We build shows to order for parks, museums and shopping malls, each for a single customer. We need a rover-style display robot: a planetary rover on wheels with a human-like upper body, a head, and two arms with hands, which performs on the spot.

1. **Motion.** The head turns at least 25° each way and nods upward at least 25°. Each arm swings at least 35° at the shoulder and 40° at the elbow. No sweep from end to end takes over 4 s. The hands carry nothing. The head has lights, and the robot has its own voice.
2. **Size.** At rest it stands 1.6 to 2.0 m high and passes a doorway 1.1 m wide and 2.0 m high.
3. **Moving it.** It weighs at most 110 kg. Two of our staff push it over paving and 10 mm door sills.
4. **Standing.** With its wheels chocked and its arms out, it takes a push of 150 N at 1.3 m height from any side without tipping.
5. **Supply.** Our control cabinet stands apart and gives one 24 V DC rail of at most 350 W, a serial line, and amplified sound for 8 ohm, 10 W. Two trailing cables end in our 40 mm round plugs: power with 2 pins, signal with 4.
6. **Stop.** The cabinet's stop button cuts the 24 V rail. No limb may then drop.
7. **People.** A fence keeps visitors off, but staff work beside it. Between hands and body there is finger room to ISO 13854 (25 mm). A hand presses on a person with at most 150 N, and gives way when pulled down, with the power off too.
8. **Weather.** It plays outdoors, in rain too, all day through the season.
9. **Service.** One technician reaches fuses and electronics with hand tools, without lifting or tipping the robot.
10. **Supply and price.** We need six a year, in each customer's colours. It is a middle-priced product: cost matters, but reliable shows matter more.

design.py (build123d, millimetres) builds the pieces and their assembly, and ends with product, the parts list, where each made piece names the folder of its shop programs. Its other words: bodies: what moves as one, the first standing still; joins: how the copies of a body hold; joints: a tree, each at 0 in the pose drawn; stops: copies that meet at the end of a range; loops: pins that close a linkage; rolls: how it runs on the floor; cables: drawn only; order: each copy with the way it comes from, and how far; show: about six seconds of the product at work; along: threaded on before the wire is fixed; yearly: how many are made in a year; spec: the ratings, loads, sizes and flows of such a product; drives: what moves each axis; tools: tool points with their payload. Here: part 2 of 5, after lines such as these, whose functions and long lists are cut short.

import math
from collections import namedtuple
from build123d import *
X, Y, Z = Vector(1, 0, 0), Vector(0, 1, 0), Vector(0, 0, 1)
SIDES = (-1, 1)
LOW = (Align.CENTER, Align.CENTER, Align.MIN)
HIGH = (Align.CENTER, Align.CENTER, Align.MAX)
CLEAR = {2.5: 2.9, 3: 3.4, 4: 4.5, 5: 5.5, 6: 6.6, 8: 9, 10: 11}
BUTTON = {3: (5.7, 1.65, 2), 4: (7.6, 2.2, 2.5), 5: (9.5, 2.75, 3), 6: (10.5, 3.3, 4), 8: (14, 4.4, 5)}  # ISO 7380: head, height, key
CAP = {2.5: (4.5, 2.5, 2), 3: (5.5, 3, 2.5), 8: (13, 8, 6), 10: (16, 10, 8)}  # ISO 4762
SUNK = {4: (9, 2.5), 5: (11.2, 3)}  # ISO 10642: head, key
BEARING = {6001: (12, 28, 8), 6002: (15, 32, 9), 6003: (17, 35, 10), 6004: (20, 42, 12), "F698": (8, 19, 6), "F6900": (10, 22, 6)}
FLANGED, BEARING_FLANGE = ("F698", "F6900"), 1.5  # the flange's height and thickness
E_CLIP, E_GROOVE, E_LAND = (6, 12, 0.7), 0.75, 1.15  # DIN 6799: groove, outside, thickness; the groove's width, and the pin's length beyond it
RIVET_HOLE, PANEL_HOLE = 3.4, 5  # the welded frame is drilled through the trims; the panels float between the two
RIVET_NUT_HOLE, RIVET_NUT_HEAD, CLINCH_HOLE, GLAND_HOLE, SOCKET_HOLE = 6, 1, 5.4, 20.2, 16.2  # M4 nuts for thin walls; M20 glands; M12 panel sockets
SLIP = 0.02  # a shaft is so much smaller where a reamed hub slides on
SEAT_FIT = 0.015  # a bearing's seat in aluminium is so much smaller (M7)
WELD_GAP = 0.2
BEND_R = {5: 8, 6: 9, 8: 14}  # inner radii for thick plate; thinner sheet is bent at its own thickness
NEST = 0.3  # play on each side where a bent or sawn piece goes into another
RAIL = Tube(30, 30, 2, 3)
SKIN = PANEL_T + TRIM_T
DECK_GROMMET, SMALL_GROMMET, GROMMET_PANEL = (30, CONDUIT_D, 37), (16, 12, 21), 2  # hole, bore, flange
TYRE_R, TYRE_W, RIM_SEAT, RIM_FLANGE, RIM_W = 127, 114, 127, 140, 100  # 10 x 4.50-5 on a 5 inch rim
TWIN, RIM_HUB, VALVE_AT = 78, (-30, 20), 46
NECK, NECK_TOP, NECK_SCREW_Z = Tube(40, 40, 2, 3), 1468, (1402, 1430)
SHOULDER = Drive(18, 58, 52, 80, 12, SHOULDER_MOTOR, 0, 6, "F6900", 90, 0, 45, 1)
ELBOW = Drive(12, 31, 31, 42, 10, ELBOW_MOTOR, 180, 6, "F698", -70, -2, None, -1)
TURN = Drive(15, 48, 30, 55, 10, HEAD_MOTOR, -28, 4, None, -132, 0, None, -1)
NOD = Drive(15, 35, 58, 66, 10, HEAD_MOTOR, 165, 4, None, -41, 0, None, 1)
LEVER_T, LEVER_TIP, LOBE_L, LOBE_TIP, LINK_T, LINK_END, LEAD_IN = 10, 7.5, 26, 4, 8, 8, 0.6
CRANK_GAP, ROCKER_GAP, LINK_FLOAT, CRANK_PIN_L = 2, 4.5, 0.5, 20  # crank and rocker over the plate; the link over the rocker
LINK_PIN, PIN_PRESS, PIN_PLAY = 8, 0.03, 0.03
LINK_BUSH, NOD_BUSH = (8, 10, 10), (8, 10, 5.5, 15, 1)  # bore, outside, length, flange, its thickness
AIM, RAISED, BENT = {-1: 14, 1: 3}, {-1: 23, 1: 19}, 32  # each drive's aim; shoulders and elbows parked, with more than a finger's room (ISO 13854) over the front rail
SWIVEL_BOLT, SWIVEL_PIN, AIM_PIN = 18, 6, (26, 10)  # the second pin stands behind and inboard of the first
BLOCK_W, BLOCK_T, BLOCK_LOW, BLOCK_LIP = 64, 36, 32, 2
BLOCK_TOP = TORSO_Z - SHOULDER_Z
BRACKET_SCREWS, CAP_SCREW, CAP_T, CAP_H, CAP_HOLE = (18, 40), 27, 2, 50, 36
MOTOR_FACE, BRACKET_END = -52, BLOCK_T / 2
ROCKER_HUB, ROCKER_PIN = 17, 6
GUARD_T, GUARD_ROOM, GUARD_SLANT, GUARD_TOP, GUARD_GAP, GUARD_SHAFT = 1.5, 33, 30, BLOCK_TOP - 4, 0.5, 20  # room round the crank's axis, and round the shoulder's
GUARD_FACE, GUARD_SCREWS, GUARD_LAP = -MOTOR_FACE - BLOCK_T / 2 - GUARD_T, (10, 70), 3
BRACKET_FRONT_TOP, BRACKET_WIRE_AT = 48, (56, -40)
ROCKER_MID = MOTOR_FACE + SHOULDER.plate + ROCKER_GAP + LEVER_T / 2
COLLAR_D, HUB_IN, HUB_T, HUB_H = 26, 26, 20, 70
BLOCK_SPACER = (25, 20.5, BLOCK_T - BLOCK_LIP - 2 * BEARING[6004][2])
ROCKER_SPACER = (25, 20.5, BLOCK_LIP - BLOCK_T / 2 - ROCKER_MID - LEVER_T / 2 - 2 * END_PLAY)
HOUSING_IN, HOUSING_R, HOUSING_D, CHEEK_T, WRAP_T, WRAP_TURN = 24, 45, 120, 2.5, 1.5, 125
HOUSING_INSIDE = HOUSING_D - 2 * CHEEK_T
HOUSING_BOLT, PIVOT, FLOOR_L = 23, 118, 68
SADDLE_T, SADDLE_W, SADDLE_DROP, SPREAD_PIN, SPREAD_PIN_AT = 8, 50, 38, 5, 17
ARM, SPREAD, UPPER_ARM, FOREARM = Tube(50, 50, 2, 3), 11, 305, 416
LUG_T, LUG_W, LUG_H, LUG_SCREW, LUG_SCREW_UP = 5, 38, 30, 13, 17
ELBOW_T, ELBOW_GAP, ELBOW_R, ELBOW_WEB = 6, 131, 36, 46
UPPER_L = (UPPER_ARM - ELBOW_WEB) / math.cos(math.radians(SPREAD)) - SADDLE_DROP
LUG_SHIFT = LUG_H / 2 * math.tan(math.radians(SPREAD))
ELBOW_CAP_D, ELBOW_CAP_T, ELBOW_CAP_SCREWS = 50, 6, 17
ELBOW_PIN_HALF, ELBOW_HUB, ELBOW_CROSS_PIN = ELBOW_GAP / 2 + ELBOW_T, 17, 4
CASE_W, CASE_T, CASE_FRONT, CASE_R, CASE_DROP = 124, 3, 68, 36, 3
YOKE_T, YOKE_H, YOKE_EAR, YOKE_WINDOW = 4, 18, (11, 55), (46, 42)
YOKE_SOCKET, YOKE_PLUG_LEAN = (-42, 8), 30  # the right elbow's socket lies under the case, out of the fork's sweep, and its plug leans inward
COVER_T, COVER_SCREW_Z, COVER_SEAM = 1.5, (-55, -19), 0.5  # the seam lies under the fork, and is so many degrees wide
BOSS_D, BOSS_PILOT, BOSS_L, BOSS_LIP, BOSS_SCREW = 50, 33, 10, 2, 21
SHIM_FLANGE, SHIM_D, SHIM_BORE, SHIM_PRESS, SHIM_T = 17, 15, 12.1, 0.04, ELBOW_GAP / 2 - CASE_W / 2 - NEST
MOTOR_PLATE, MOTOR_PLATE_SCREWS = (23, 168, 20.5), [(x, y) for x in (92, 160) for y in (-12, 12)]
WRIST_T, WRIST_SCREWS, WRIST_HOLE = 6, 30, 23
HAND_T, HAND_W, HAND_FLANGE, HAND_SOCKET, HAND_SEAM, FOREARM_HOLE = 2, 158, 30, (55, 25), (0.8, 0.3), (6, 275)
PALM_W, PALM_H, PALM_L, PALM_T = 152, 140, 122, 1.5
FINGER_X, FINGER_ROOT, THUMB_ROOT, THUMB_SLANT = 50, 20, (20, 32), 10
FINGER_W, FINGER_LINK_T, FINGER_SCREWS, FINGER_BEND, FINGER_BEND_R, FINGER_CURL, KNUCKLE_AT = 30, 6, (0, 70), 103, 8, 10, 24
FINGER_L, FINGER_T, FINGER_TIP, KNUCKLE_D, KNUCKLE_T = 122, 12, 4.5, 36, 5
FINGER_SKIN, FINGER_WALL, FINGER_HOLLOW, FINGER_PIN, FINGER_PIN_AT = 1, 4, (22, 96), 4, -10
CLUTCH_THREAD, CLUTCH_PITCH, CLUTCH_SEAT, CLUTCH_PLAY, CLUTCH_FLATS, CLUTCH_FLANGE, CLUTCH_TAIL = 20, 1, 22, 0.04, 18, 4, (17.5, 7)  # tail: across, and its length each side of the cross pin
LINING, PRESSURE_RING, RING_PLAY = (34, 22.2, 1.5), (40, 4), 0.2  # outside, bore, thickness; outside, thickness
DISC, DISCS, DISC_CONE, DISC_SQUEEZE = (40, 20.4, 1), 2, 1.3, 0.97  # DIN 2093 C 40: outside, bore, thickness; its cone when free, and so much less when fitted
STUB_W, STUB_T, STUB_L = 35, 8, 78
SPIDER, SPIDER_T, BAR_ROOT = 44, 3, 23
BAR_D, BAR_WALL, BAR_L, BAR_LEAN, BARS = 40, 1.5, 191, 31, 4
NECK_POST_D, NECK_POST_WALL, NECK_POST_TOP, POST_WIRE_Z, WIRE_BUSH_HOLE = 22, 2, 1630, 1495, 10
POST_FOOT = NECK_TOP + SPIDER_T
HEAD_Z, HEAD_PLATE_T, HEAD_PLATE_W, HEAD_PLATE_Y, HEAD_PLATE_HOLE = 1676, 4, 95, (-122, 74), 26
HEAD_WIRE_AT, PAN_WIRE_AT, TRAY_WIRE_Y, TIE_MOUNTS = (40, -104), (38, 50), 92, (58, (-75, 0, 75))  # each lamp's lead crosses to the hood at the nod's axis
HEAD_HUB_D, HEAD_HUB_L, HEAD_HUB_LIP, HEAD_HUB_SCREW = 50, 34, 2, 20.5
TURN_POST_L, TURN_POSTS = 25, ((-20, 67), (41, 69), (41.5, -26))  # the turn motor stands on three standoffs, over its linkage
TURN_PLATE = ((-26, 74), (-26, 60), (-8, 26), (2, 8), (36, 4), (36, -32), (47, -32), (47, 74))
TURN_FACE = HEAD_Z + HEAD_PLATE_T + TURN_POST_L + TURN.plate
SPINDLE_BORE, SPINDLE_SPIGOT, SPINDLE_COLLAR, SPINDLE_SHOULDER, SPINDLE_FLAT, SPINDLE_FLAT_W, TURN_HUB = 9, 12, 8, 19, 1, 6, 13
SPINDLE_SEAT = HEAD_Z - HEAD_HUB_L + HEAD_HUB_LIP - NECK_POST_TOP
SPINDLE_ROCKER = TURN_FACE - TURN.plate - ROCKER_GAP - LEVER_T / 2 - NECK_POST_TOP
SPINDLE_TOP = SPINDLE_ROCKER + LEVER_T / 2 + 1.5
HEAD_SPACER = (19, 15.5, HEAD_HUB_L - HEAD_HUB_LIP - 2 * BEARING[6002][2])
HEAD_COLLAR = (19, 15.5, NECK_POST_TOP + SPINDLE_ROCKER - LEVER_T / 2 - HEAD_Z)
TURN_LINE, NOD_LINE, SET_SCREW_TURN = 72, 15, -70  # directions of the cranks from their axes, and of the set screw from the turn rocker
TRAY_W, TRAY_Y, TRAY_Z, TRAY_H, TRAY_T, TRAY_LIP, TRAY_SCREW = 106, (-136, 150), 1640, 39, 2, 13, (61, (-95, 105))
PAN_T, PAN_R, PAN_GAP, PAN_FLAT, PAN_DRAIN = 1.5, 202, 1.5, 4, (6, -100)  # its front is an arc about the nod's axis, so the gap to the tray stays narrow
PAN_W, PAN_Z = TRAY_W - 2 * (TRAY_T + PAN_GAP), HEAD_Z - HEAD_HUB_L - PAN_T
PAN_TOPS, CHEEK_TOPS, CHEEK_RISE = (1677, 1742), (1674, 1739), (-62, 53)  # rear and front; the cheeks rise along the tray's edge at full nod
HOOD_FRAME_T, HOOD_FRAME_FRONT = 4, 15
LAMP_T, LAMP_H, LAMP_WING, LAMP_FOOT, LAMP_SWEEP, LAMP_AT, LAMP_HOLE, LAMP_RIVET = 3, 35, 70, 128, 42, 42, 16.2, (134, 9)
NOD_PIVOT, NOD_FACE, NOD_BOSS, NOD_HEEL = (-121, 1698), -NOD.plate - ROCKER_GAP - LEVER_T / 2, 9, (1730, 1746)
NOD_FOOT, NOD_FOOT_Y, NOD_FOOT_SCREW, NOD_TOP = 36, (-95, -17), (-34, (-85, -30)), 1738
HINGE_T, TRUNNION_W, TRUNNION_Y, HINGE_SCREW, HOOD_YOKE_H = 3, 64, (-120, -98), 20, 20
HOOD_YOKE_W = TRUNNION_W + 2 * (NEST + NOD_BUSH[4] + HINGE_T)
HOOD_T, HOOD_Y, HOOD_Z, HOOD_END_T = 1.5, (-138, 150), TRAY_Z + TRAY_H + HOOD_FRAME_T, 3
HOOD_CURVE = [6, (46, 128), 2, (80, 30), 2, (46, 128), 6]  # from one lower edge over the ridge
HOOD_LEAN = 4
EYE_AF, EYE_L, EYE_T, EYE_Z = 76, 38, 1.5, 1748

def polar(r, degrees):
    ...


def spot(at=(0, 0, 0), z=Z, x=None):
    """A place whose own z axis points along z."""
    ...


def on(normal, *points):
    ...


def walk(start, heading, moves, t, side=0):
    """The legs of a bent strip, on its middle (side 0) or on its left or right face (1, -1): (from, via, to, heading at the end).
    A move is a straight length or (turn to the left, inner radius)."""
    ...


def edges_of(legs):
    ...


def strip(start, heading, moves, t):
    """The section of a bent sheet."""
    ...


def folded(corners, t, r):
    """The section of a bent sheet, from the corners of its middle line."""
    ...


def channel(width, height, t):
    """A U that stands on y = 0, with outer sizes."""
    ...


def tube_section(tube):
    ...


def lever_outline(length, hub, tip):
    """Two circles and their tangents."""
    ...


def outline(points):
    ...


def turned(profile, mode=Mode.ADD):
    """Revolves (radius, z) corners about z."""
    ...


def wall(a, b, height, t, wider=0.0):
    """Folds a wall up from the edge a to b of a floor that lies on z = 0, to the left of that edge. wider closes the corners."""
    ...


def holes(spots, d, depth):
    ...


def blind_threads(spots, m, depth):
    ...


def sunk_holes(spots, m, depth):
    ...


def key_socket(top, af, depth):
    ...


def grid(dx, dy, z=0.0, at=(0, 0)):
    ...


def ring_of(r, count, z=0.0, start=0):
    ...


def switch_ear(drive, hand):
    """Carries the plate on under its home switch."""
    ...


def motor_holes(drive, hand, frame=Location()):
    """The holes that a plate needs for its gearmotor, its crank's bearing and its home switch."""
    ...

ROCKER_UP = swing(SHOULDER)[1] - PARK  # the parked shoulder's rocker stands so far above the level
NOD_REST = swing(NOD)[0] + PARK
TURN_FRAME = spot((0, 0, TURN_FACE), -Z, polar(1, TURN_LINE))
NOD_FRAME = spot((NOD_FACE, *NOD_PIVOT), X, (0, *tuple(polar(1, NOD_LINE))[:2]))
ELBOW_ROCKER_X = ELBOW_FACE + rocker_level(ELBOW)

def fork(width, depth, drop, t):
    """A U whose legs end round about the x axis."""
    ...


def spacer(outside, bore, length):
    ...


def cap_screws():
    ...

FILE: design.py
def bracket_screws(face):
    return on(X * face, *[(face * BLOCK_W / 2, j * BRACKET_SCREWS[1] / 2, i * BRACKET_SCREWS[0] / 2) for i in SIDES for j in SIDES])


def make_bearing_block():
    with BuildPart() as block:
        with Locations((0, (BLOCK_TOP - BLOCK_LOW) / 2, 0)):
            Box(BLOCK_W, BLOCK_TOP + BLOCK_LOW, BLOCK_T)
        holes(on(Z, (0, 0, BLOCK_T / 2)), BEARING[6004][1] - SEAT_FIT, BLOCK_T - BLOCK_LIP)
        holes(on(Z, (0, 0, BLOCK_T / 2)), CAP_HOLE, BLOCK_T)
        chamfer(block.faces().sort_by(Axis.Z)[-1].edges().filter_by(GeomType.CIRCLE), 0.4)
        blind_threads(cap_screws(), 4, 10)
        for face in SIDES:  # both faces, so that one block serves both shoulders
            blind_threads(bracket_screws(face), 6, 13)
        blind_threads(on(Y, *[(s * SWIVEL_BOLT, BLOCK_TOP, 0) for s in SIDES]), 8, 18)
        holes(on(Y, (0, BLOCK_TOP, 0), *[(s * AIM_PIN[0], BLOCK_TOP, -AIM_PIN[1]) for s in SIDES]), SWIVEL_PIN, 27)
    return block.part


def make_bearing_cap():
    with BuildPart() as cap:
        with BuildSketch():
            RectangleRounded(BLOCK_W, CAP_H, 12)
            Circle(CAP_HOLE / 2, mode=Mode.SUBTRACT)
            with Locations(*[(s * CAP_SCREW, 0) for s in SIDES]):
                Circle(CLEAR[4] / 2, mode=Mode.SUBTRACT)
        extrude(amount=CAP_T)
    return cap.part


def make_block_spacer():
    return spacer(*BLOCK_SPACER)


def make_rocker_spacer():
    return spacer(*ROCKER_SPACER)


def shoulder_shaft_profile():
    seat, inner, outer = BEARING[6004][0] / 2, ROCKER_MID - LEVER_T / 2, HUB_IN + HUB_T
    r, step = seat - SLIP / 2, -BLOCK_T / 2
    return [(r - 0.5, inner), (r, inner + 0.5), (r, step - 1), (seat, step), (seat, BLOCK_T / 2), (COLLAR_D / 2, BLOCK_T / 2), (COLLAR_D / 2, HUB_IN), (r, HUB_IN), (r, outer - 1), (r - 1, outer)]


def shoulder_shaft(side):
    """The two cross holes set the angle at which the arm parks."""
    profile = shoulder_shaft_profile()
    with BuildPart() as shaft:
        turned([(0, profile[0][1]), *profile, (0, profile[-1][1])])
        holes(on(Y, (0, COLLAR_D / 2, HUB_IN + HUB_T / 2)), ROCKER_PIN, COLLAR_D)
        holes([Rot(0, 0, -side * RAISED[side]) * spot((0, COLLAR_D / 2, ROCKER_MID), Y)], ROCKER_PIN - 1, COLLAR_D)
    return shaft.part


def make_left_shoulder_shaft():
    return shoulder_shaft(-1)


def make_right_shoulder_shaft():
    return shoulder_shaft(1)


def guard_screws(side):
    """In the lower edge of a motor bracket."""
    return on(Y * side, *[(x, side * GUARD_ROOM, SHOULDER.plate / 2) for x in GUARD_SCREWS])


def guard_slant(room, height):
    """How far back a guard's slanted wall stands at a height over the crank's axis."""
    return SHOULDER.centres + (room - height * math.sin(math.radians(GUARD_SLANT))) / math.cos(math.radians(GUARD_SLANT))


def make_right_motor_bracket():
    """In the drive's frame: x rearward, y down, z outward. It reaches up to the torso plate, and shuts the linkage in on the inner side."""
    t, ledge, reach = SHOULDER.plate, SHOULDER.motor.width / 2 + 2, BRACKET_END - MOTOR_FACE
    front, rear, room = -BLOCK_W / 2 - t, SHOULDER.centres + GUARD_ROOM, GUARD_ROOM + GUARD_T
    step = front + 2 * t + BEND_R[t]
    side_view = [(front, GUARD_ROOM), (front, -BRACKET_FRONT_TOP), (step, -BRACKET_FRONT_TOP), (step + GUARD_TOP - BRACKET_FRONT_TOP, -GUARD_TOP),
                 (guard_slant(room, GUARD_TOP), -GUARD_TOP), (guard_slant(room, ledge), -ledge), (rear, -ledge), (rear, GUARD_ROOM)]
    with BuildPart() as bracket:
        extrude(Plane.XZ * folded([(rear, t / 2), (front + t / 2, t / 2), (front + t / 2, reach)], t, BEND_R[t]), GUARD_TOP, both=True)
        extrude(outline(side_view), reach, mode=Mode.INTERSECT)
        motor_holes(SHOULDER, -1)
        holes([Pos(-t, 0, -MOTOR_FACE) * s for s in bracket_screws(-1)], CLEAR[6], t)
        holes(on(Z, (*BRACKET_WIRE_AT, t)), WIRE_BUSH_HOLE, t)
        blind_threads(guard_screws(1), 3, 6)
    return bracket.part


def make_left_motor_bracket():
    with BuildPart() as bracket:
        add(mirror(make_right_motor_bracket(), Plane.XZ, mode=Mode.PRIVATE))
    return bracket.part


def make_right_shoulder_guard():
    """Shuts crank, link and rocker in from outside, below and behind; no gap is over 4 mm. x rearward, y up, z inward."""
    t, front, deep = GUARD_T, GUARD_GAP - BLOCK_W / 2, GUARD_FACE - SHOULDER.plate - GUARD_GAP
    room, half_turn = GUARD_ROOM - t, math.tan(math.radians(GUARD_SLANT / 2))
    floor = [(front, -room), (SHOULDER.centres + room, -room), (SHOULDER.centres + room, room * half_turn), (guard_slant(room, GUARD_TOP), GUARD_TOP),
             (GUARD_SHAFT, GUARD_TOP), (GUARD_SHAFT, -GUARD_SHAFT), (front, -GUARD_SHAFT)]
    with BuildPart() as guard:
        extrude(outline(floor), t)
        wall(*floor[0:2], GUARD_FACE + GUARD_LAP, t, t - 0.2)
        for a, b in (floor[1:3], floor[2:4]):
            relief = (Vector(b) - Vector(a)).normalized() * t
            wall(Vector(a) + relief, Vector(b) - relief, deep, t, t + t * half_turn - 0.15)
        holes([FLIP * up(-GUARD_FACE) * at * up(t) for at in guard_screws(1)], CLEAR[3], t)
    return guard.part


def make_left_shoulder_guard():
    with BuildPart() as guard:
        add(mirror(make_right_shoulder_guard(), Plane.XZ, mode=Mode.PRIVATE))
    return guard.part


def crank(drive):
    with BuildPart() as lever:
        extrude(lever_outline(drive.crank, drive.hub, LEVER_TIP), LEVER_T)
        if drive.lobe:  # the home switch's target
            extrude(Rot(0, 0, -drive.lobe) * lever_outline(LOBE_L, drive.hub - 1, LOBE_TIP), LEVER_T)
        holes(on(Z, (0, 0, LEVER_T)), drive.motor.shaft, LEVER_T)
        holes(on(Z, (drive.crank, 0, LEVER_T)), LINK_BUSH[1], LEVER_T)
        holes(on(Y, (0, 2 * drive.hub, LEVER_T / 2)), drive.motor.pin, 4 * drive.hub)  # for the spring pin through the gearmotor's shaft
    return lever.part


def link(drive):
    with BuildPart() as bar:
        with BuildSketch():
            SlotCenterPoint((drive.link / 2, 0), (drive.link, 0), 2 * LINK_END)
        extrude(amount=LINK_T)
        holes(on(Z, (0, 0, LINK_T), (drive.link, 0, LINK_T)), LINK_PIN, LINK_T)
    return bar.part


def grooves(middles):
    """Seats for E-clips in a pin that lies on the z axis."""
    for z in middles:
        turned([(r, z + k * E_GROOVE / 2) for r, k in ((E_CLIP[0] / 2, -1), (LINK_PIN, -1), (LINK_PIN, 1), (E_CLIP[0] / 2, 1))], Mode.SUBTRACT)


LINK_GROOVE = -LINK_FLOAT - LEVER_T - 0.1 - E_GROOVE / 2  # from the link's underside
LINK_PIN_END = LINK_GROOVE - E_GROOVE / 2 - E_LAND


def make_link_pin():
    run, tight = (LINK_PIN - PIN_PLAY) / 2, (LINK_PIN + PIN_PRESS) / 2
    with BuildPart() as pin:
        turned([(0, LINK_PIN_END), (run - 0.5, LINK_PIN_END), (run, LINK_PIN_END + 0.5), (run, 0), (tight, 0), (tight, LINK_T), (0, LINK_T)])
        grooves([LINK_GROOVE])
    return pin.part


def rocker(drive, hub, bore, pin=None, pin_angle=0, pin_depth=0):
    with BuildPart() as lever:
        extrude(lever_outline(drive.rocker, hub, LEVER_TIP), LEVER_T / 2, both=True)
        holes(on(Z, (0, 0, LEVER_T / 2)), bore, LEVER_T)
        chamfer(lever.edges().filter_by(GeomType.CIRCLE).filter_by(lambda edge: edge.is_closed), LEAD_IN)
        holes(on(Z, (drive.rocker, 0, LEVER_T / 2)), LINK_BUSH[1], LEVER_T)
        if pin:
            holes(on(polar(1, pin_angle), polar(hub + 1, pin_angle)), pin, pin_depth)
    return lever.part


def make_shoulder_crank():
    return crank(SHOULDER)


def make_shoulder_link():
    return link(SHOULDER)


def make_shoulder_rocker():
    return rocker(SHOULDER, ROCKER_HUB, BEARING[6004][0], ROCKER_PIN - 1, 270 - ROCKER_UP, 3 * ROCKER_HUB)


# ---------------------------------------------------------------- upper arm: x outward from the swivel, z up from the shoulder's axis
def make_shoulder_hub():
    half = HOUSING_INSIDE / 2 - NEST
    with BuildPart() as hub:
        Box(HUB_T, 2 * half, HUB_H)
        holes(on(X, (HUB_T / 2, 0, 0)), BEARING[6004][0], HUB_T)
        holes(on(Z, (0, 0, HUB_H / 2)), ROCKER_PIN, HUB_H)
        for s in SIDES:
            blind_threads(on(Y * s, *[(0, s * half, k * HOUSING_BOLT) for k in SIDES]), 8, 16)
    return hub.part


SPREAD_PINS = [Vector(PIVOT, 0) + polar(s * SPREAD_PIN_AT, SPREAD) for s in SIDES]  # in each cheek: they fix the arm's spread


def make_shoulder_cheek():
    with BuildPart() as cheek:
        with BuildSketch() as face:
            with Locations((PIVOT, 0)):
                Circle(HOUSING_R)
                Rectangle(PIVOT - HOUSING_IN, 2 * HOUSING_R, align=(Align.MAX, Align.CENTER))
            fillet(face.vertices().group_by(Axis.X)[0], 3)
            with Locations((PIVOT, 0), *[(HUB_IN + HUB_T / 2, k * HOUSING_BOLT) for k in SIDES]):
                Circle(CLEAR[8] / 2, mode=Mode.SUBTRACT)
        extrude(amount=CHEEK_T / 2, both=True)
        holes(on(Z, *[p + Z * CHEEK_T / 2 for p in SPREAD_PINS]), SPREAD_PIN, CHEEK_T)
    return cheek.part


def make_shoulder_wrap():
    with BuildPart() as wrap:
        extrude(Plane.XZ * strip((HOUSING_IN + 2, HOUSING_R - WRAP_T / 2), 0, [PIVOT - HOUSING_IN - 2, (-WRAP_TURN, HOUSING_R - WRAP_T)], WRAP_T), HOUSING_INSIDE / 2, both=True)
    return wrap.part


def make_shoulder_floor():
    with BuildPart() as floor:
        Box(FLOOR_L, HOUSING_INSIDE, WRAP_T, align=(Align.MIN, Align.CENTER, Align.MIN))
    return floor.part


def make_arm_saddle():
    half = HOUSING_INSIDE / 2 - NEST
    with BuildPart() as saddle:
        add(fork(2 * half, SADDLE_W, SADDLE_DROP, SADDLE_T))
        holes(on(X, (half, 0, 0)), 8, 2 * half)  # tapped M8
        holes(on(X, *[(half, s * SPREAD_PIN_AT, 0) for s in SIDES]), SPREAD_PIN, 2 * half)
    return saddle.part


LUG_D = ARM.h - 2 * ARM.wall - 2 * NEST
LUG_PLACES = (Rot(180, 0, 0),  # under the saddle, and on the elbow's fork: both in the upper arm tube's frame
              Pos(0, 0, -UPPER_L) * Rot(0, SPREAD, 0) * Pos(-LUG_SHIFT, 0, 0))


def lug_screws(half):
    return [s for k in SIDES for s in on(Y * k, *[(j * LUG_SCREW, k * half, LUG_SCREW_UP) for j in SIDES])]


def make_arm_lug():
    with BuildPart() as lug:
        extrude(Plane.YZ * channel(LUG_D, LUG_H, LUG_T), LUG_W / 2, both=True)
        holes(lug_screws(LUG_D / 2), 5, LUG_T)  # tapped M5
    return lug.part


def make_upper_arm():
    with BuildPart() as arm:
        extrude(tube_section(ARM), -UPPER_L - ARM.w)
        split(bisect_by=Plane(LUG_PLACES[1]), keep=Keep.TOP)
        holes([lug * s for lug in LUG_PLACES for s in lug_screws(ARM.h / 2)], CLEAR[5], ARM.wall)
    return arm.part


def make_elbow_fork():
    with BuildPart() as u:
        add(fork(2 * ELBOW_PIN_HALF, 2 * ELBOW_R, ELBOW_WEB, ELBOW_T))
        holes(on(X, (ELBOW_PIN_HALF, 0, 0)), SHIM_D, 2 * ELBOW_PIN_HALF)
        holes(on(X, *[(ELBOW_PIN_HALF, p.X, p.Y) for p in ring_of(ELBOW_CAP_SCREWS, 4, start=45)]), 5, 2 * ELBOW_PIN_HALF)  # tapped M5
    return u.part


ELBOW_PIN_ENDS = (-ELBOW_PIN_HALF - 0.5, ELBOW_PIN_HALF + ELBOW_CAP_T - 2)  # proud of the fork, so its screw can't squeeze the bearings; sunk in the cap for a plug weld


def elbow_pin_profile():
    r, (inner, outer) = (BEARING[6001][0] - SLIP) / 2, ELBOW_PIN_ENDS
    return [(r - 1, inner), (r, inner + 2.5), (r, outer - 0.8), (r - 0.8, outer)]


def make_elbow_pin():
    with BuildPart() as pin:
        turned([(0, ELBOW_PIN_ENDS[0]), *elbow_pin_profile(), (0, ELBOW_PIN_ENDS[1])])
        blind_threads(on(-Z, (0, 0, ELBOW_PIN_ENDS[0])), 6, 12)
        holes(on(Y, (0, ELBOW_HUB, 0)), ELBOW_CROSS_PIN, 2 * ELBOW_HUB)
    return pin.part


def make_elbow_cap():
    with BuildPart() as cap:
        with BuildSketch():
            Circle(ELBOW_CAP_D / 2)
            Circle((BEARING[6001][0] + WELD_GAP / 2) / 2, mode=Mode.SUBTRACT)
        extrude(amount=ELBOW_CAP_T)
        sunk_holes(on(Z, *ring_of(ELBOW_CAP_SCREWS, 4, ELBOW_CAP_T, 45)), 5, ELBOW_CAP_T)
    return cap.part


def shim_profile():
    """Outside, from the spigot's end to the flange's face."""
    r = (SHIM_D + SHIM_PRESS) / 2
    return [(r - 0.4, ELBOW_T), (r, ELBOW_T - 0.4), (r, 0), (SHIM_FLANGE / 2, 0), (SHIM_FLANGE / 2, -SHIM_T)]


def make_elbow_shim():
    """Its spigot is pressed into the fork, so it stays there and guides the pin."""
    with BuildPart() as shim:
        turned([(SHIM_BORE / 2, ELBOW_T), *shim_profile(), (SHIM_BORE / 2, -SHIM_T)])
    return shim.part


def make_elbow_rocker():
    return rocker(ELBOW, ELBOW_HUB, CLUTCH_SEAT)


# Along the elbow's axis from its middle: the clutch's flange, the pressure ring's back, and the nut's face
CLUTCH_FACE = ELBOW_ROCKER_X + LEVER_T / 2 + LINING[2]
RING_BACK = ELBOW_ROCKER_X - LEVER_T / 2 - LINING[2] - PRESSURE_RING[1]
CLUTCH_NUT_FACE = RING_BACK - DISCS * DISC[2] - DISC_CONE + DISC_SQUEEZE
SEAT_START, FLATS_END = RING_BACK + 1, RING_BACK + PRESSURE_RING[1] + 1  # springs and ring follow the linings as they wear


def clutch_hub_profile():
    """Outside, from the tail's end to the flange's back."""
    tail, end, r, seat = CLUTCH_TAIL[0] / 2, CLUTCH_TAIL[1], CLUTCH_THREAD / 2, (CLUTCH_SEAT - CLUTCH_PLAY) / 2
    return [(tail - 0.5, -end), (tail, 0.5 - end), (tail, end), (r - 0.6, end), (r, end + 0.6), (r, SEAT_START), (seat, SEAT_START),
            (seat, CLUTCH_FACE), (LINING[0] / 2, CLUTCH_FACE), (LINING[0] / 2, CLUTCH_FACE + CLUTCH_FLANGE)]


def make_clutch_hub():
    """Pinned to the elbow pin. Its two flats drive the pressure ring, and its thread takes the nut that sets the springs."""
    profile, bore = clutch_hub_profile(), BEARING[6001][0] / 2
    with BuildPart() as hub:
        turned([(bore, profile[0][1]), *profile, (bore, profile[-1][1])])
        with Locations(*[(s * (CLUTCH_FLATS / 2 + 2), 0, 0) for s in SIDES]):
            Box(4, CLUTCH_SEAT, FLATS_END, align=LOW, mode=Mode.SUBTRACT)
        holes(on(Y, (0, CLUTCH_THREAD / 2, 0)), ELBOW_CROSS_PIN, CLUTCH_THREAD)
    return hub.part


def make_pressure_ring():
    outside, t = PRESSURE_RING
    with BuildPart() as ring:
        with BuildSketch(mode=Mode.PRIVATE) as hole:
            Circle((CLUTCH_SEAT + RING_PLAY) / 2)
            Rectangle(CLUTCH_FLATS + RING_PLAY, outside, mode=Mode.INTERSECT)
        with BuildSketch():
            Circle(outside / 2)
            add(hole.sketch, mode=Mode.SUBTRACT)
        extrude(amount=t)
    return ring.part


# ---------------------------------------------------------------- forearm and hand: z up the forearm to the elbow's axis, y to its upper side
def cover_screws(side, lift=0.0):
    """In the yoke's ears, on the upper (1) or the lower side."""
    return on(Y * side, *[(j * (CASE_W / 2 - CASE_T - YOKE_EAR[0] / 2), side * (CASE_R + lift) - CASE_DROP, z) for j in SIDES for z in COVER_SCREW_Z])


def make_left_elbow_yoke():
    """The channel between the cheeks; the forearm is welded to its back."""
    with BuildPart() as yoke:
        extrude(Plane.YZ * Pos(-CASE_DROP, -CASE_FRONT) * channel(2 * CASE_R, YOKE_EAR[1], YOKE_T), CASE_W / 2 - CASE_T, both=True)
        with Locations((0, 0, YOKE_H - CASE_FRONT)):  # the flanges are cut down between the ears
            Box(CASE_W - 2 * (CASE_T + YOKE_EAR[0]), 3 * CASE_R, YOKE_EAR[1], align=LOW, mode=Mode.SUBTRACT)
        with BuildSketch(Plane.XY.offset(-CASE_FRONT)):
            RectangleRounded(*YOKE_WINDOW, 1)
        extrude(amount=YOKE_T, mode=Mode.SUBTRACT)
        holes(cover_screws(1) + cover_screws(-1), 4, YOKE_T)  # tapped M4
    return yoke.part


YOKE_ENTRY = spot((*YOKE_SOCKET, -CASE_FRONT), -Z, polar(1, 90 + YOKE_PLUG_LEAN))


def make_right_elbow_yoke():
    with BuildPart() as yoke:
        add(make_left_elbow_yoke())
        holes([YOKE_ENTRY], SOCKET_HOLE, YOKE_T)
    return yoke.part


def make_elbow_cheek():
    with BuildPart() as cheek:
        with BuildSketch(Plane.YZ) as face:
            with Locations((-CASE_DROP, 0)):
                Circle(CASE_R)
                Rectangle(2 * CASE_R, CASE_FRONT, align=(Align.CENTER, Align.MAX))
            fillet(face.vertices().group_by(Axis.Y)[0], YOKE_T)
            Circle((BOSS_PILOT + WELD_GAP) / 2, mode=Mode.SUBTRACT)
            with PolarLocations(BOSS_SCREW, 4, 45):
                Circle(CLEAR[4] / 2, mode=Mode.SUBTRACT)
        extrude(amount=CASE_T / 2, both=True)
    return cheek.part


def boss_profile():
    """Outside, from the inner face to the pilot's end."""
    return [(BOSS_D / 2, 0), (BOSS_D / 2, BOSS_L - CASE_T), (BOSS_PILOT / 2, BOSS_L - CASE_T), (BOSS_PILOT / 2, BOSS_L - 0.4), (BOSS_PILOT / 2 - 0.4, BOSS_L)]


def seat_profile(bearing, length, lip):
    """A bearing's seat from its mouth down to a lip that touches the outer ring only."""
    r = (BEARING[bearing][1] - SEAT_FIT) / 2
    return [(r + 0.4, length), (r, length - 0.4), (r, lip), (r - 2, lip), (r - 2, 0)]


def make_elbow_boss():
    with BuildPart() as boss:
        turned([*boss_profile(), *seat_profile(6001, BOSS_L, BOSS_LIP)])
        holes(on(Z, *ring_of(BOSS_SCREW, 4, BOSS_L - CASE_T, 45)), 4, BOSS_L)  # tapped M4
    return boss.part


HATCH_WAY = Vector(0, -math.cos(math.radians(BENT)), math.sin(math.radians(BENT)))  # along the fork's web


def elbow_shell(side):
    """The upper (1) or the lower part of the sheet round the case; they meet under the middle of the fork's web."""
    t, turn = COVER_T, 90 - side * BENT - COVER_SEAM / 2
    with BuildPart() as shell:
        extrude(Plane.YZ * strip((side * (CASE_R + t / 2) - CASE_DROP, -CASE_FRONT), 90, [CASE_FRONT, (side * turn, CASE_R)], t), CASE_W / 2, both=True)
        holes(cover_screws(side, t), CLEAR[4], t)
    return shell.part


def make_elbow_cover():
    return elbow_shell(1)


def make_elbow_hatch():
    """Comes off with the elbow parked, and bares crank, link, clutch and switch."""
    return elbow_shell(-1)


def motor_plate_screws(x):
    return on(X, *[(x, y, -z) for z, y in MOTOR_PLATE_SCREWS])


def make_forearm():
    with BuildPart() as arm:
        extrude(Plane.XY.offset(-CASE_FRONT) * tube_section(ARM), CASE_FRONT - FOREARM)
        holes(motor_plate_screws(ARM.w / 2), CLEAR[4], ARM.wall)
        holes(on(-X, (-ARM.w / 2, 0, -FOREARM_HOLE[1])), FOREARM_HOLE[0], ARM.wall)
    return arm.part


def make_elbow_motor_plate():
    start, end, half = MOTOR_PLATE
    with BuildPart() as plate:
        with BuildSketch():
            with Locations(((start + end) / 2, 0)):
                RectangleRounded(end - start, 2 * half, 2)
        extrude(amount=ELBOW.plate)
        extrude(switch_ear(ELBOW, -1), ELBOW.plate)
        motor_holes(ELBOW, -1)
        holes(on(Z, *[(x, y, ELBOW.plate) for x, y in MOTOR_PLATE_SCREWS]), 4, ELBOW.plate)  # tapped M4
    return plate.part


def make_elbow_crank():
    return crank(ELBOW)


def make_elbow_link():
    return link(ELBOW)


def make_wrist_plate():  # welded into the tube's end and dressed flush
    side = ARM.w - 2 * ARM.wall - WELD_GAP
    with BuildPart() as plate:
        with BuildSketch():
            RectangleRounded(side, side, 2)
            Circle(WRIST_HOLE / 2, mode=Mode.SUBTRACT)
        extrude(amount=WRIST_T)
        holes(on(Z, *grid(WRIST_SCREWS, WRIST_SCREWS, WRIST_T)), 5, WRIST_T)  # tapped M5
    return plate.part


FINGERS = [spot((i * FINGER_X, k * PALM_H / 2, -FINGER_ROOT), Y * k, -Z) for k in SIDES for i in SIDES]
THUMB = spot((-PALM_W / 2, THUMB_ROOT[0], -THUMB_ROOT[1]), -X, (0, -math.sin(math.radians(THUMB_SLANT)), -math.cos(math.radians(THUMB_SLANT))))
FINGER_CURVE = Pos(FINGER_BEND, 0, -FINGER_BEND_R) * Rot(0, FINGER_CURL, 0) * Pos(0, 0, FINGER_BEND_R)
KNUCKLE = FINGER_CURVE * Pos(KNUCKLE_AT, 0, 0)


HAND_HALF = PALM_H / 2 - PALM_T - NEST
HAND_CORNERS = [Vector(p) for p in grid(HAND_W - 4, 2 * HAND_HALF - 4 * HAND_T - 4)]
HAND_SEAMS = [(p * (ARM.w / 2 / abs(p.X)), p) for p in HAND_CORNERS]  # the four mitres, from the forearm outward, are engraved in one sheet


def make_right_hand_plate():
    t = HAND_T
    with BuildPart() as plate:
        extrude(Plane.YZ * Rot(0, 0, 180) * channel(2 * HAND_HALF, HAND_FLANGE, t), PALM_W / 2 - 6, both=True)
        Box(HAND_W, 2 * HAND_HALF - 4 * t, t, align=HIGH)
        holes(on(Z, *grid(WRIST_SCREWS, WRIST_SCREWS)), CLEAR[5], t)
        holes(on(Z, (0, 0, 0)), SMALL_GROMMET[0], t)
        holes(FINGERS, CLINCH_HOLE, PALM_H / 2 - HAND_HALF + t)
        with BuildSketch():
            for a, b in HAND_SEAMS:
                SlotCenterPoint((a + b) / 2, b, HAND_SEAM[0])
        extrude(amount=-HAND_SEAM[1], mode=Mode.SUBTRACT)
    return plate.part


def make_left_hand_plate():
    with BuildPart() as plate:
        add(make_right_hand_plate())
        holes(on(Z, HAND_SOCKET), SOCKET_HOLE, HAND_T)
    return plate.part


def make_palm():
    t = PALM_T
    floor = [(i * (PALM_W / 2 - 2 * t), j * (PALM_H / 2 - 2 * t)) for i, j in ((-1, -1), (1, -1), (1, 1), (-1, 1))]
    with BuildPart() as palm:
        extrude(outline(floor), t)
        for a, b in zip(floor, floor[1:] + floor):
            wall(a, b, PALM_L - HAND_T - 0.3, t, t - 0.2)
        holes([Pos(0, 0, PALM_L) * f * Pos(x, 0, 0) for f in (*FINGERS, THUMB) for x in FINGER_SCREWS], CLEAR[4], t)
    return palm.part

def make_finger_link():
    t = FINGER_LINK_T
    with BuildPart() as bar:
        with BuildSketch():
            Circle(FINGER_W / 2)
            Rectangle(FINGER_BEND, FINGER_W, align=(Align.MIN, Align.CENTER))
        extrude(amount=t)
        extrude(Plane.XZ * strip((FINGER_BEND, t / 2), 0, [(-FINGER_CURL, FINGER_BEND_R)], t), FINGER_W / 2, both=True)
        with BuildSketch(Plane(KNUCKLE)):
            Circle(FINGER_W / 2)
            Rectangle(KNUCKLE_AT, FINGER_W, align=(Align.MAX, Align.CENTER))
        extrude(amount=t)
        sunk_holes(on(Z, *[(x, 0, t) for x in FINGER_SCREWS]), 4, t)
        holes([KNUCKLE * Pos(0, 0, t)], CLEAR[5], t)
        holes([KNUCKLE * Pos(FINGER_PIN_AT, 0, t)], FINGER_PIN, t)
    return bar.part


def make_finger():
    """The light core between two skins. A bolt goes right through, and a pin beside it keeps the finger from turning."""
    (start, end), taper = FINGER_HOLLOW, (FINGER_W / 2 - FINGER_TIP) / FINGER_L
    with BuildPart() as finger:
        extrude(lever_outline(FINGER_L, FINGER_W / 2, FINGER_TIP), -FINGER_T)
        extrude(Pos(start, 0) * lever_outline(end - start, *[FINGER_W / 2 - FINGER_WALL - taper * x for x in FINGER_HOLLOW]), -FINGER_T, mode=Mode.SUBTRACT)
        holes(on(Z, (0, 0, 0)), CLEAR[5], FINGER_T)
        holes(on(Z, (FINGER_PIN_AT, 0, 0)), CLEAR[FINGER_PIN], FINGER_T)  # the pin grips the metal only
    return finger.part


def make_finger_skin():
    with BuildPart() as skin:
        extrude(lever_outline(FINGER_L, FINGER_W / 2, FINGER_TIP), -FINGER_SKIN)
        holes(on(Z, (0, 0, 0)), CLEAR[5], FINGER_SKIN)
        holes(on(Z, (FINGER_PIN_AT, 0, 0)), FINGER_PIN, FINGER_SKIN)
    return skin.part


def make_knuckle():
    with BuildPart() as disc:
        Cylinder(KNUCKLE_D / 2, KNUCKLE_T, align=LOW)
        sunk_holes(on(Z, (0, 0, KNUCKLE_T)), 5, KNUCKLE_T)
    return disc.part


# ---------------------------------------------------------------- crown
SPIDER_ARM = Pos(SPIDER / 2, 0, -SPIDER_T) * Rot(0, BAR_LEAN, 0) * Pos(BAR_ROOT, 0, SPIDER_T)
SPIDER_ARMS = [Rot(0, 0, 360 * k / BARS) for k in range(BARS)]


def make_spider():
    t = SPIDER_T
    with BuildPart() as spider:
        Box(SPIDER, SPIDER, t, align=LOW)
        Hole(5)  # drain
        for arm in SPIDER_ARMS:
            extrude(arm * Plane.XZ.location * strip((SPIDER / 2, t / 2), 0, [(-BAR_LEAN, t)], t), BAR_D / 2, both=True)
            with BuildSketch(Plane(arm * SPIDER_ARM)):
                Circle(BAR_D / 2)
                Rectangle(BAR_ROOT, BAR_D, align=(Align.MAX, Align.CENTER))
                Circle(2, mode=Mode.SUBTRACT)  # drain
            extrude(amount=t)
    return spider.part


def make_neck_stub():
    with BuildPart() as stub:
        Box(STUB_W, STUB_T, STUB_L, align=HIGH)
        holes(on(Y, *[(0, STUB_T / 2, z - NECK_TOP) for z in NECK_SCREW_Z]), 6, STUB_T)  # tapped M6
    return stub.part


def make_neck_bar():
    return spacer(BAR_D, BAR_D - 2 * BAR_WALL, BAR_L)


def make_bar_cap():
    with BuildPart() as cap:
        Cylinder(BAR_D / 2, SPIDER_T, align=LOW)
    return cap.part


def make_neck_post():
    with BuildPart() as post:
        Cylinder(NECK_POST_D / 2, NECK_POST_TOP - POST_FOOT, align=LOW)
        Hole(NECK_POST_D / 2 - NECK_POST_WALL)
        holes(on(X, (NECK_POST_D / 2, 0, POST_WIRE_Z - POST_FOOT)), WIRE_BUSH_HOLE, NECK_POST_D / 2)
    return post.part


def spindle_profile():
    spigot, r = NECK_POST_D / 2 - NECK_POST_WALL - WELD_GAP / 2, BEARING[6002][0] / 2
    return [(spigot - 1, -SPINDLE_SPIGOT), (spigot, 1 - SPINDLE_SPIGOT), (spigot, 0), (NECK_POST_D / 2, 0), (NECK_POST_D / 2, SPINDLE_COLLAR), (SPINDLE_SHOULDER / 2, SPINDLE_COLLAR),
            (SPINDLE_SHOULDER / 2, SPINDLE_SEAT), (r, SPINDLE_SEAT), (r, SPINDLE_TOP - 0.8), (r - 0.8, SPINDLE_TOP)]


def make_spindle():
    with BuildPart() as spindle:
        turned([(SPINDLE_BORE / 2, -SPINDLE_SPIGOT), *spindle_profile(), (SPINDLE_BORE / 2, SPINDLE_TOP)])
        with Locations((SPINDLE_FLAT - BEARING[6002][0] / 2, 0, SPINDLE_ROCKER)):  # the flat for the rocker's set screw; its upper wall keeps the head on
            Box(2 * SPINDLE_FLAT, NECK_POST_D, SPINDLE_FLAT_W, align=(Align.MAX, Align.CENTER, Align.CENTER), mode=Mode.SUBTRACT)
    return spindle.part


# ---------------------------------------------------------------- head
def hub_screws(z):
    return on(Z, *ring_of(HEAD_HUB_SCREW, 4, z, 25))


def tray_screws(z):
    return on(-Z, *[(s * TRAY_SCREW[0], y, z) for s in SIDES for y in TRAY_SCREW[1]])


def foot_screws(z):
    return on(Z, *[(NOD_FOOT_SCREW[0], y, z) for y in NOD_FOOT_SCREW[1]])


def trunnion_screws(z):
    return on(Z, *[(s * HINGE_SCREW, sum(TRUNNION_Y) / 2, z) for s in SIDES])


def turn_posts(z):
    return on(Z, *[(*p, z) for p in TURN_POSTS])


def both_sides(x, y, z):
    return [(s * x, y, z) for s in SIDES]


def make_head_plate():
    (rear, front), top = HEAD_PLATE_Y, HEAD_Z + HEAD_PLATE_T
    with BuildPart() as plate:
        with BuildSketch(Plane.XY.offset(HEAD_Z)):
            with Locations((0, (rear + front) / 2)):
                RectangleRounded(HEAD_PLATE_W, front - rear, 3)
            Circle(HEAD_PLATE_HOLE / 2, mode=Mode.SUBTRACT)
        extrude(amount=HEAD_PLATE_T)
        holes(on(Z, *both_sides(*HEAD_WIRE_AT, top)), WIRE_BUSH_HOLE, HEAD_PLATE_T)
        holes(turn_posts(top), CLEAR[4], HEAD_PLATE_T)
        sunk_holes(hub_screws(top), 4, HEAD_PLATE_T)
        holes(foot_screws(top) + trunnion_screws(top), 4, HEAD_PLATE_T)  # tapped M4
    return plate.part


def make_turn_motor_plate():
    with BuildPart() as plate:
        with BuildSketch(Plane.XY.offset(TURN_FACE - TURN.plate)) as face:
            Polygon(*TURN_PLATE, align=None)
            fillet(face.vertices(), 3)
        extrude(amount=TURN.plate)
        motor_holes(TURN, 1, TURN_FRAME)
        holes(turn_posts(TURN_FACE), CLEAR[4], TURN.plate)
    return plate.part


def pan_screws(z):
    return on(-Z, *[at.position for at in hub_screws(z)])


def make_head_hub():
    with BuildPart() as hub:
        turned([(HEAD_HUB_D / 2, 0), (HEAD_HUB_D / 2, HEAD_HUB_L), *seat_profile(6002, HEAD_HUB_L, HEAD_HUB_LIP)])
        blind_threads(hub_screws(HEAD_HUB_L) + pan_screws(0), 4, 10)
    return hub.part


def pan_path(rear, front):
    """The middle of the pan's sheet: from a height down its rear wall, along its floor, and up the arc to a height."""
    t, (y, z) = PAN_T, NOD_PIVOT
    corner_ = Vector(PAN_R - 2 * t, -PAN_FLAT)  # the middle of the front bend, seen from the nod's axis along the arc's first radius
    below = math.degrees(math.asin((z - PAN_Z - 2 * t) / corner_.length))
    first = math.degrees(math.atan2(PAN_FLAT, corner_.X)) - below
    floor = y + polar(corner_.length, below).X - TRAY_Y[0] - 2 * t
    return (TRAY_Y[0] + t / 2, rear), 270, [rear - PAN_Z - 2 * t, (90, t), floor, (90 + first, t), PAN_FLAT, (math.degrees(math.asin((front - z) / PAN_R)) - first, PAN_R - t)], t


def make_neck_pan():
    """The head's underside. With its cheeks it shuts the drives in, however far the head nods."""
    floor = PAN_Z + PAN_T
    with BuildPart() as pan:
        extrude(Plane.YZ * strip(*pan_path(*PAN_TOPS)), PAN_W / 2 - PAN_T, both=True)
        holes(on(Z, (0, 0, floor)), NECK_POST_D + 4, PAN_T)
        holes(pan_screws(PAN_Z), CLEAR[4], PAN_T)
        holes(on(Z, *both_sides(*PAN_WIRE_AT, floor)), WIRE_BUSH_HOLE, PAN_T)
        holes(on(Z, (0, PAN_DRAIN[1], floor)), PAN_DRAIN[0], PAN_T)
    return pan.part


def make_neck_cheek():
    rim = walk(*pan_path(*CHEEK_TOPS), -1)
    top = [rim[-1][2], Vector(CHEEK_RISE[1], CHEEK_TOPS[1]), Vector(CHEEK_RISE[0], CHEEK_TOPS[0]), rim[0][0]]
    with BuildPart() as cheek:
        extrude(Face(Wire([*edges_of(rim), *[Edge.make_line(a, b) for a, b in zip(top, top[1:])]])), PAN_T / 2, both=True)
    return cheek.part


def make_head_spacer():
    return spacer(*HEAD_SPACER)


def make_head_collar():
    return spacer(*HEAD_COLLAR)


def make_head_crank():
    return crank(TURN)


def make_head_link():
    return link(NOD)


def make_turn_link():
    return link(TURN)


def make_turn_rocker():
    return rocker(TURN, TURN_HUB, BEARING[6002][0], 5, SET_SCREW_TURN, TURN_HUB)  # its cross hole is tapped M5


def lamp_rivets(x, z):
    """Their heads are inside the tray."""
    return on(X * -math.copysign(1, x), *[(x, LAMP_RIVET[0], z + k * LAMP_RIVET[1]) for k in SIDES])


CHIN_Y = NOD_PIVOT[0] + math.sqrt((PAN_R + PAN_GAP) ** 2 - (NOD_PIVOT[1] - TRAY_Z - TRAY_T) ** 2)


def tray_wires(z):
    return [spot((s * TRAY_W / 2, TRAY_WIRE_Y, z), X * s) for s in SIDES]


def make_head_tray():
    """It has a floor only at the chin; from there its side walls run back beside the pan, and end in lips that turn outward."""
    t, x, rear, front = TRAY_T, TRAY_W / 2 - 2 * TRAY_T, TRAY_Y[0], TRAY_Y[1] - 2 * TRAY_T
    with BuildPart() as tray:
        extrude(outline([(-x, CHIN_Y), (x, CHIN_Y), (x, front), (-x, front)]), t)
        wall((x, front), (-x, front), TRAY_H - NEST, t, t - 0.2)
        for s in SIDES:
            extrude(Plane.XZ.offset(-front) * strip((s * x, t / 2), 90 - 90 * s, [(90 * s, t)], t), front - CHIN_Y, dir=-Y)
            side = strip((s * (TRAY_W - t) / 2, 2 * t), 90, [TRAY_H - 4 * t, (-90 * s, t), TRAY_LIP - t], t)
            extrude(Plane.XZ.offset(-rear) * side, front + t - 0.2 - rear, dir=Y)
        holes(tray_screws(TRAY_H - t), CLEAR[4], t)
        holes(tray_wires(LAMP_H / 2), WIRE_BUSH_HOLE, t)
        holes([at for s in SIDES for at in lamp_rivets(s * (TRAY_W / 2 - t), LAMP_H / 2)], RIVET_HOLE, t)
    return tray.part


LAMP_CORNER = Vector((TRAY_W + LAMP_T) / 2, TRAY_Y[1] + 2 * LAMP_T)
LAMP_PLACE = spot(LAMP_CORNER + polar(LAMP_AT, -LAMP_SWEEP) + polar(LAMP_T / 2, 90 - LAMP_SWEEP), polar(1, 90 - LAMP_SWEEP), Z)


def make_lamp_bracket():
    """The right one; turned over, it is the left one."""
    with BuildPart() as bracket:
        extrude(folded([(LAMP_CORNER.X, LAMP_FOOT), LAMP_CORNER, LAMP_CORNER + polar(LAMP_WING, -LAMP_SWEEP)], LAMP_T, LAMP_T), LAMP_H / 2, both=True)
        holes([LAMP_PLACE], LAMP_HOLE, LAMP_T)
        holes(lamp_rivets(TRAY_W / 2, 0), RIVET_HOLE, LAMP_T)
    return bracket.part


def make_nod_bracket():
    t, foot, (rear, front) = NOD.plate, HEAD_Z + HEAD_PLATE_T, NOD_FOOT_Y
    with BuildPart() as bracket:
        extrude(Plane.XZ.offset(-(rear + front) / 2) * folded([(NOD_FACE + t - NOD_FOOT, foot + t / 2), (NOD_FACE + t / 2, foot + t / 2), (NOD_FACE + t / 2, NOD_TOP)], t, t), (front - rear) / 2, both=True)
        fillet(bracket.edges().filter_by(Axis.X).group_by(Axis.Z)[-1], 3)
        motor_holes(NOD, 1, NOD_FRAME)
        holes(foot_screws(foot + t), CLEAR[4], t)
    return bracket.part


def make_nod_trunnion():
    """Holds the hood's pin at both ends."""
    t, foot, (rear, front), pivot = HINGE_T, HEAD_Z + HEAD_PLATE_T, TRUNNION_Y, Vector(NOD_PIVOT)
    low = foot + 2 * t + 1
    with BuildPart() as trunnion:
        extrude(Plane.XZ.offset(-(rear + front) / 2) * Pos(0, foot) * channel(TRUNNION_W, low - foot, t), (front - rear) / 2, both=True)
        with BuildSketch(*[Plane.YZ.offset(s * (TRUNNION_W - t) / 2) for s in SIDES]):
            with BuildLine():
                Polyline(pivot + polar(NOD_BOSS, 240), (rear, low), (front, low), pivot + polar(NOD_BOSS, 45))
                ThreePointArc(*[pivot + polar(NOD_BOSS, a) for a in (45, 135, 240)])
            make_face()
        extrude(amount=t / 2, both=True)
        holes(on(X, (TRUNNION_W / 2, *NOD_PIVOT)), LINK_PIN, TRUNNION_W)
        holes(trunnion_screws(foot + t), CLEAR[4], t)
    return trunnion.part


HOOD_BACK_Y = HOOD_Y[0] + HOOD_END_T
NOD_TIP = Vector(NOD_PIVOT) + polar(NOD.rocker, NOD_LINE + NOD_REST)
NOD_GROOVES = [s * (x + 0.1 + E_GROOVE / 2) for s in SIDES for x in (LEVER_T / 2, TRUNNION_W / 2 + NEST + NOD_BUSH[2])]  # beside the lever, and outside the yoke
NOD_PIN_HALF = NOD_GROOVES[-1] + E_GROOVE / 2 + E_LAND


def make_nod_pin():
    with BuildPart() as pin:
        Cylinder((LINK_PIN - PIN_PLAY) / 2, 2 * NOD_PIN_HALF)
        chamfer(pin.edges().filter_by(GeomType.CIRCLE), 0.5)
        grooves(NOD_GROOVES)
    return pin.part


def make_nod_lever():
    """Its heel lifts the hood, which only leans on it: nothing but its own weight brings the head down."""
    (y, z), (low, top) = NOD_PIVOT, NOD_HEEL
    with BuildPart() as lever:
        with BuildSketch(Plane.YZ):
            with Locations(NOD_PIVOT):
                add(lever_outline(NOD.rocker, NOD_BOSS, LEVER_TIP).rotate(Axis.Z, NOD_LINE + NOD_REST))
            Polygon((y - NOD_BOSS, z), (y, z), NOD_TIP, (NOD_TIP.X, NOD_TIP.Y + LEVER_TIP), (y, top), (HOOD_BACK_Y, top), (HOOD_BACK_Y, low), (y - NOD_BOSS, low - 5), align=None)
        extrude(amount=LEVER_T / 2, both=True)
        holes(on(X, (LEVER_T / 2, y, z), (LEVER_T / 2, NOD_TIP.X, NOD_TIP.Y)), LINK_BUSH[1], LEVER_T)
    return lever.part


def make_hood_yoke():
    drop = NOD_PIVOT[0] - HOOD_BACK_Y
    with BuildPart() as yoke:
        add(fork(HOOD_YOKE_W, HOOD_YOKE_H, drop, HINGE_T))
        holes(on(X, (HOOD_YOKE_W / 2, 0, 0)), NOD_BUSH[1], HOOD_YOKE_W)
        holes(on(-Z, *[(s * HINGE_SCREW, 0, -drop) for s in SIDES]), 4, HINGE_T)  # tapped M4
    return yoke.part


HOOD_HEM = Vector(HOOD_BACK_Y, HOOD_Z) - Vector(NOD_PIVOT)  # the lower edge of the hood's back, which stops on the head plate's end
HOOD_LIFT = math.degrees(math.atan2(-HOOD_HEM.X, -HOOD_HEM.Y) - math.asin((NOD_PIVOT[0] - HEAD_PLATE_Y[0]) / HOOD_HEM.length))
HOOD_HALF = walk((0, 0), 90 + HOOD_LEAN, HOOD_CURVE, HOOD_T)[-1][2].X / -2
HOOD_PATH = ((HOOD_HALF, HOOD_Z + WELD_GAP / 2), 90 + HOOD_LEAN, HOOD_CURVE, HOOD_T)


def make_hood():
    with BuildPart() as hood:
        extrude(Plane.XZ.offset(-sum(HOOD_Y) / 2) * strip(*HOOD_PATH), (HOOD_Y[1] - HOOD_Y[0]) / 2, both=True)
    return hood.part


def make_hood_frame():
    """A horseshoe under the hood's edge, to which the tray is screwed."""
    (rear, front), half = HOOD_Y, round(HOOD_HALF, 1)
    with BuildPart() as frame:
        with BuildSketch(Plane.XY.offset(HOOD_Z - HOOD_FRAME_T)) as face:
            with Locations((0, rear)):
                Rectangle(2 * half, front - rear, align=(Align.CENTER, Align.MIN))
                Rectangle(TRAY_W - 2 * TRAY_T, front - rear - HOOD_FRAME_FRONT, align=(Align.CENTER, Align.MIN), mode=Mode.SUBTRACT)
            fillet(face.vertices(), 2)
        extrude(amount=HOOD_FRAME_T)
        holes(tray_screws(HOOD_Z - HOOD_FRAME_T), 4, HOOD_FRAME_T)  # tapped M4
    return frame.part


def make_hood_face():
    arch = walk(*HOOD_PATH, 1 + WELD_GAP / HOOD_T)
    with BuildPart() as plate:
        extrude(Face(Wire([*edges_of(arch), Edge.make_line(arch[-1][2], arch[0][0])])), HOOD_END_T, dir=Z)
    return plate.part


def make_hood_back():
    with BuildPart() as plate:
        add(make_hood_face())
        sunk_holes(on(Z, *[(s * HINGE_SCREW, NOD_PIVOT[1], HOOD_END_T) for s in SIDES]), 4, HOOD_END_T)  # painted over
    return plate.part


def make_eye():
    floor = ring_of((EYE_AF - 4 * EYE_T) / math.sqrt(3), 6)
    with BuildPart() as eye:
        extrude(outline(floor), EYE_T)
        for a, b in zip(floor, floor[1:] + floor):
            wall(a, b, EYE_L, EYE_T, EYE_T * math.tan(math.radians(30)) - 0.15)
    return eye.part


# ---------------------------------------------------------------- standard parts and bought units
def shank(m, length):
    return [(0, -length), (m / 2 - 0.5, -length), (m / 2, 0.5 - length), (m / 2, 0)]


def make_button_screw(m, length):
    head, high, key = BUTTON[m]
    with BuildPart() as screw:
        with BuildSketch(Plane.XZ):
            with BuildLine():
                Polyline((0.21 * head, high), (0, high), *shank(m, length), (head / 2, 0), (head / 2, 0.15 * high))
                RadiusArc((head / 2, 0.15 * high), (0.21 * head, high), -0.6 * head)
            make_face()
        revolve(axis=Axis.Z)
        key_socket(high, key, 0.6 * high)
    return screw.part


def make_cap_screw(m, length):
    head, high, key = CAP[m]
    with BuildPart() as screw:
        turned([*shank(m, length), (head / 2, 0), (head / 2, 0.9 * high), (0.45 * head, high), (0, high)])
        key_socket(high, key, 0.55 * high)
    return screw.part


def make_sunk_screw(m, length):
    head, key = SUNK[m]
    with BuildPart() as screw:
        turned([*shank(m, length)[:-1], (m / 2, (m - head) / 2), (head / 2, 0), (0, 0)])
        key_socket(0, key, 0.45 * m)
    return screw.part


def make_set_screw(m, length):
    with BuildPart() as screw:
        turned([*shank(m, length), (0, 0)])
        key_socket(0, m / 2, 0.4 * length)
    return screw.part


def make_nut(m, af, high, collar=0.0, start=0):
    with BuildPart() as nut:
        extrude(outline(ring_of(af / math.sqrt(3), 6, start=start)), high)
        if collar:
            with Locations((0, 0, high)):
                Cone(0.47 * af, 0.41 * af, collar - high, align=LOW)
        Hole(m / 2)
    return nut.part


def make_washer(outside, bore, t):
    return spacer(outside, bore, t)


def make_plain_bush(bore, outside, length):
    with BuildPart() as bush:
        turned([(bore / 2, 0), (outside / 2 - 0.2, 0), (outside / 2, 0.6), (outside / 2, length - 0.6), (outside / 2 - 0.2, length), (bore / 2, length)])
    return bush.part


def make_flanged_bush(bore, outside, length, flange, t):
    with BuildPart() as bush:
        turned([(bore / 2, t), (flange / 2, t), (flange / 2, 0), (outside / 2, 0), (outside / 2, t - length + 0.6), (outside / 2 - 0.2, t - length), (bore / 2, t - length)])
    return bush.part


def make_disc_spring():
    """As fitted; its outer edge stands on z = 0."""
    (outside, bore, t), cone = DISC, DISC_CONE - DISC_SQUEEZE
    with BuildPart() as disc:
        turned([(outside / 2, 0), (outside / 2, t), (bore / 2, cone + t), (bore / 2, cone)])
    return disc.part


def make_e_clip():
    groove, outside, t = E_CLIP
    with BuildPart() as clip:
        Cylinder(outside / 2, t, align=LOW)
        Hole(groove / 2)
        Box(outside, 0.88 * groove, t, align=(Align.MIN, Align.CENTER, Align.MIN), mode=Mode.SUBTRACT)
    return clip.part


def make_spring_pin(d, length):
    with BuildPart() as pin:
        turned([(0.3 * d, 0), (0.4 * d, 0), (d / 2, -1), (d / 2, 1 - length), (0.4 * d, -length), (0.3 * d, -length)])
        Box(0.12 * d, d, 2 * length, align=(Align.CENTER, Align.MAX, Align.CENTER), mode=Mode.SUBTRACT)
    return pin.part


def make_blind_rivet():
    """As set, through trim, panel and rail."""
    grip = SKIN + RAIL.wall
    with BuildPart() as rivet:
        turned([(0, 0.4), (1, 0.4), (1, 1.3), (2.2, 1.05), (3.35, 0.45), (3.35, 0), (1.6, 0), (1.6, -grip), (2.3, -grip - 0.2), (2.3, -grip - 1.5), (1.5, -grip - 4.4), (0, -grip - 4.4)])
    return rivet.part


def make_bearing_ring(number, outer):
    bore, outside, width = BEARING[number]
    split_d = bore + 0.32 * (outside - bore)
    seat, race, edge = (outside / 2, split_d / 2 + 0.25, -0.3) if outer else (bore / 2, split_d / 2, 0.3)
    with BuildPart() as ring:
        turned([(race, 0), (seat + edge, 0), (seat, 0.3), (seat, width - 0.3), (seat + edge, width), (race, width)])
        if outer and number in FLANGED:
            turned([(race, width - BEARING_FLANGE), (seat + BEARING_FLANGE, width - BEARING_FLANGE), (seat + BEARING_FLANGE, width), (race, width)])
    return ring.part


def make_tyre():
    bead, lip, side = RIM_SEAT / 2, RIM_W / 2 - 3, TYRE_W / 2
    with BuildPart() as tyre:
        with BuildSketch(Plane.XZ):
            with BuildLine():
                for inset in (0, 6):  # outside and inside of the carcass
                    half = [(RIM_FLANGE / 2 + 1, lip - inset), (92, side - inset), (113 - inset / 2, side - 8 - inset), (123.5 - inset, side - 28 - inset / 2)]
                    Spline(*half, (TYRE_R - inset, 0), *[(r, -z) for r, z in half[::-1]])
                for s in SIDES:
                    Polyline((RIM_FLANGE / 2 + 1, s * lip), (bead, s * lip), (bead, s * (lip - 6)), (RIM_FLANGE / 2 + 1, s * (lip - 6)))
            make_face()
        revolve(axis=Axis.Z)
    return tyre.part


VALVE = Pos(VALVE_AT, 0, 34) * Rot(0, -34, 0)


def make_rim():
    seat, flange, w, (inner, outer), (_, ring, width) = RIM_SEAT / 2, RIM_FLANGE / 2, RIM_W / 2, RIM_HUB, BEARING[6003]
    ring -= SEAT_FIT
    with BuildPart() as rim:
        turned([(ring / 2, outer), (25, outer), (seat - 3, w - 6), (seat - 1, w), (flange, w), (flange, w - 3), (seat, w - 3), (seat, 3 - w), (flange, 3 - w), (flange, -w), (seat - 1, -w),
                (seat - 3, 6 - w), (seat - 3, w - 11), (23, outer - 7), (23, inner), (ring / 2, inner), (ring / 2, inner + width), (15, inner + width), (15, outer - width), (ring / 2, outer - width)])
        holes([VALVE * Pos(0, 0, 5)], 8, 14)
    return rim.part


def make_valve():
    with BuildPart() as valve:
        turned([(0, -5), (4, -5), (4, 1.5), (5.5, 1.5), (4, 8), (4.5, 8), (4.5, 14), (0, 14)])
    return valve.part
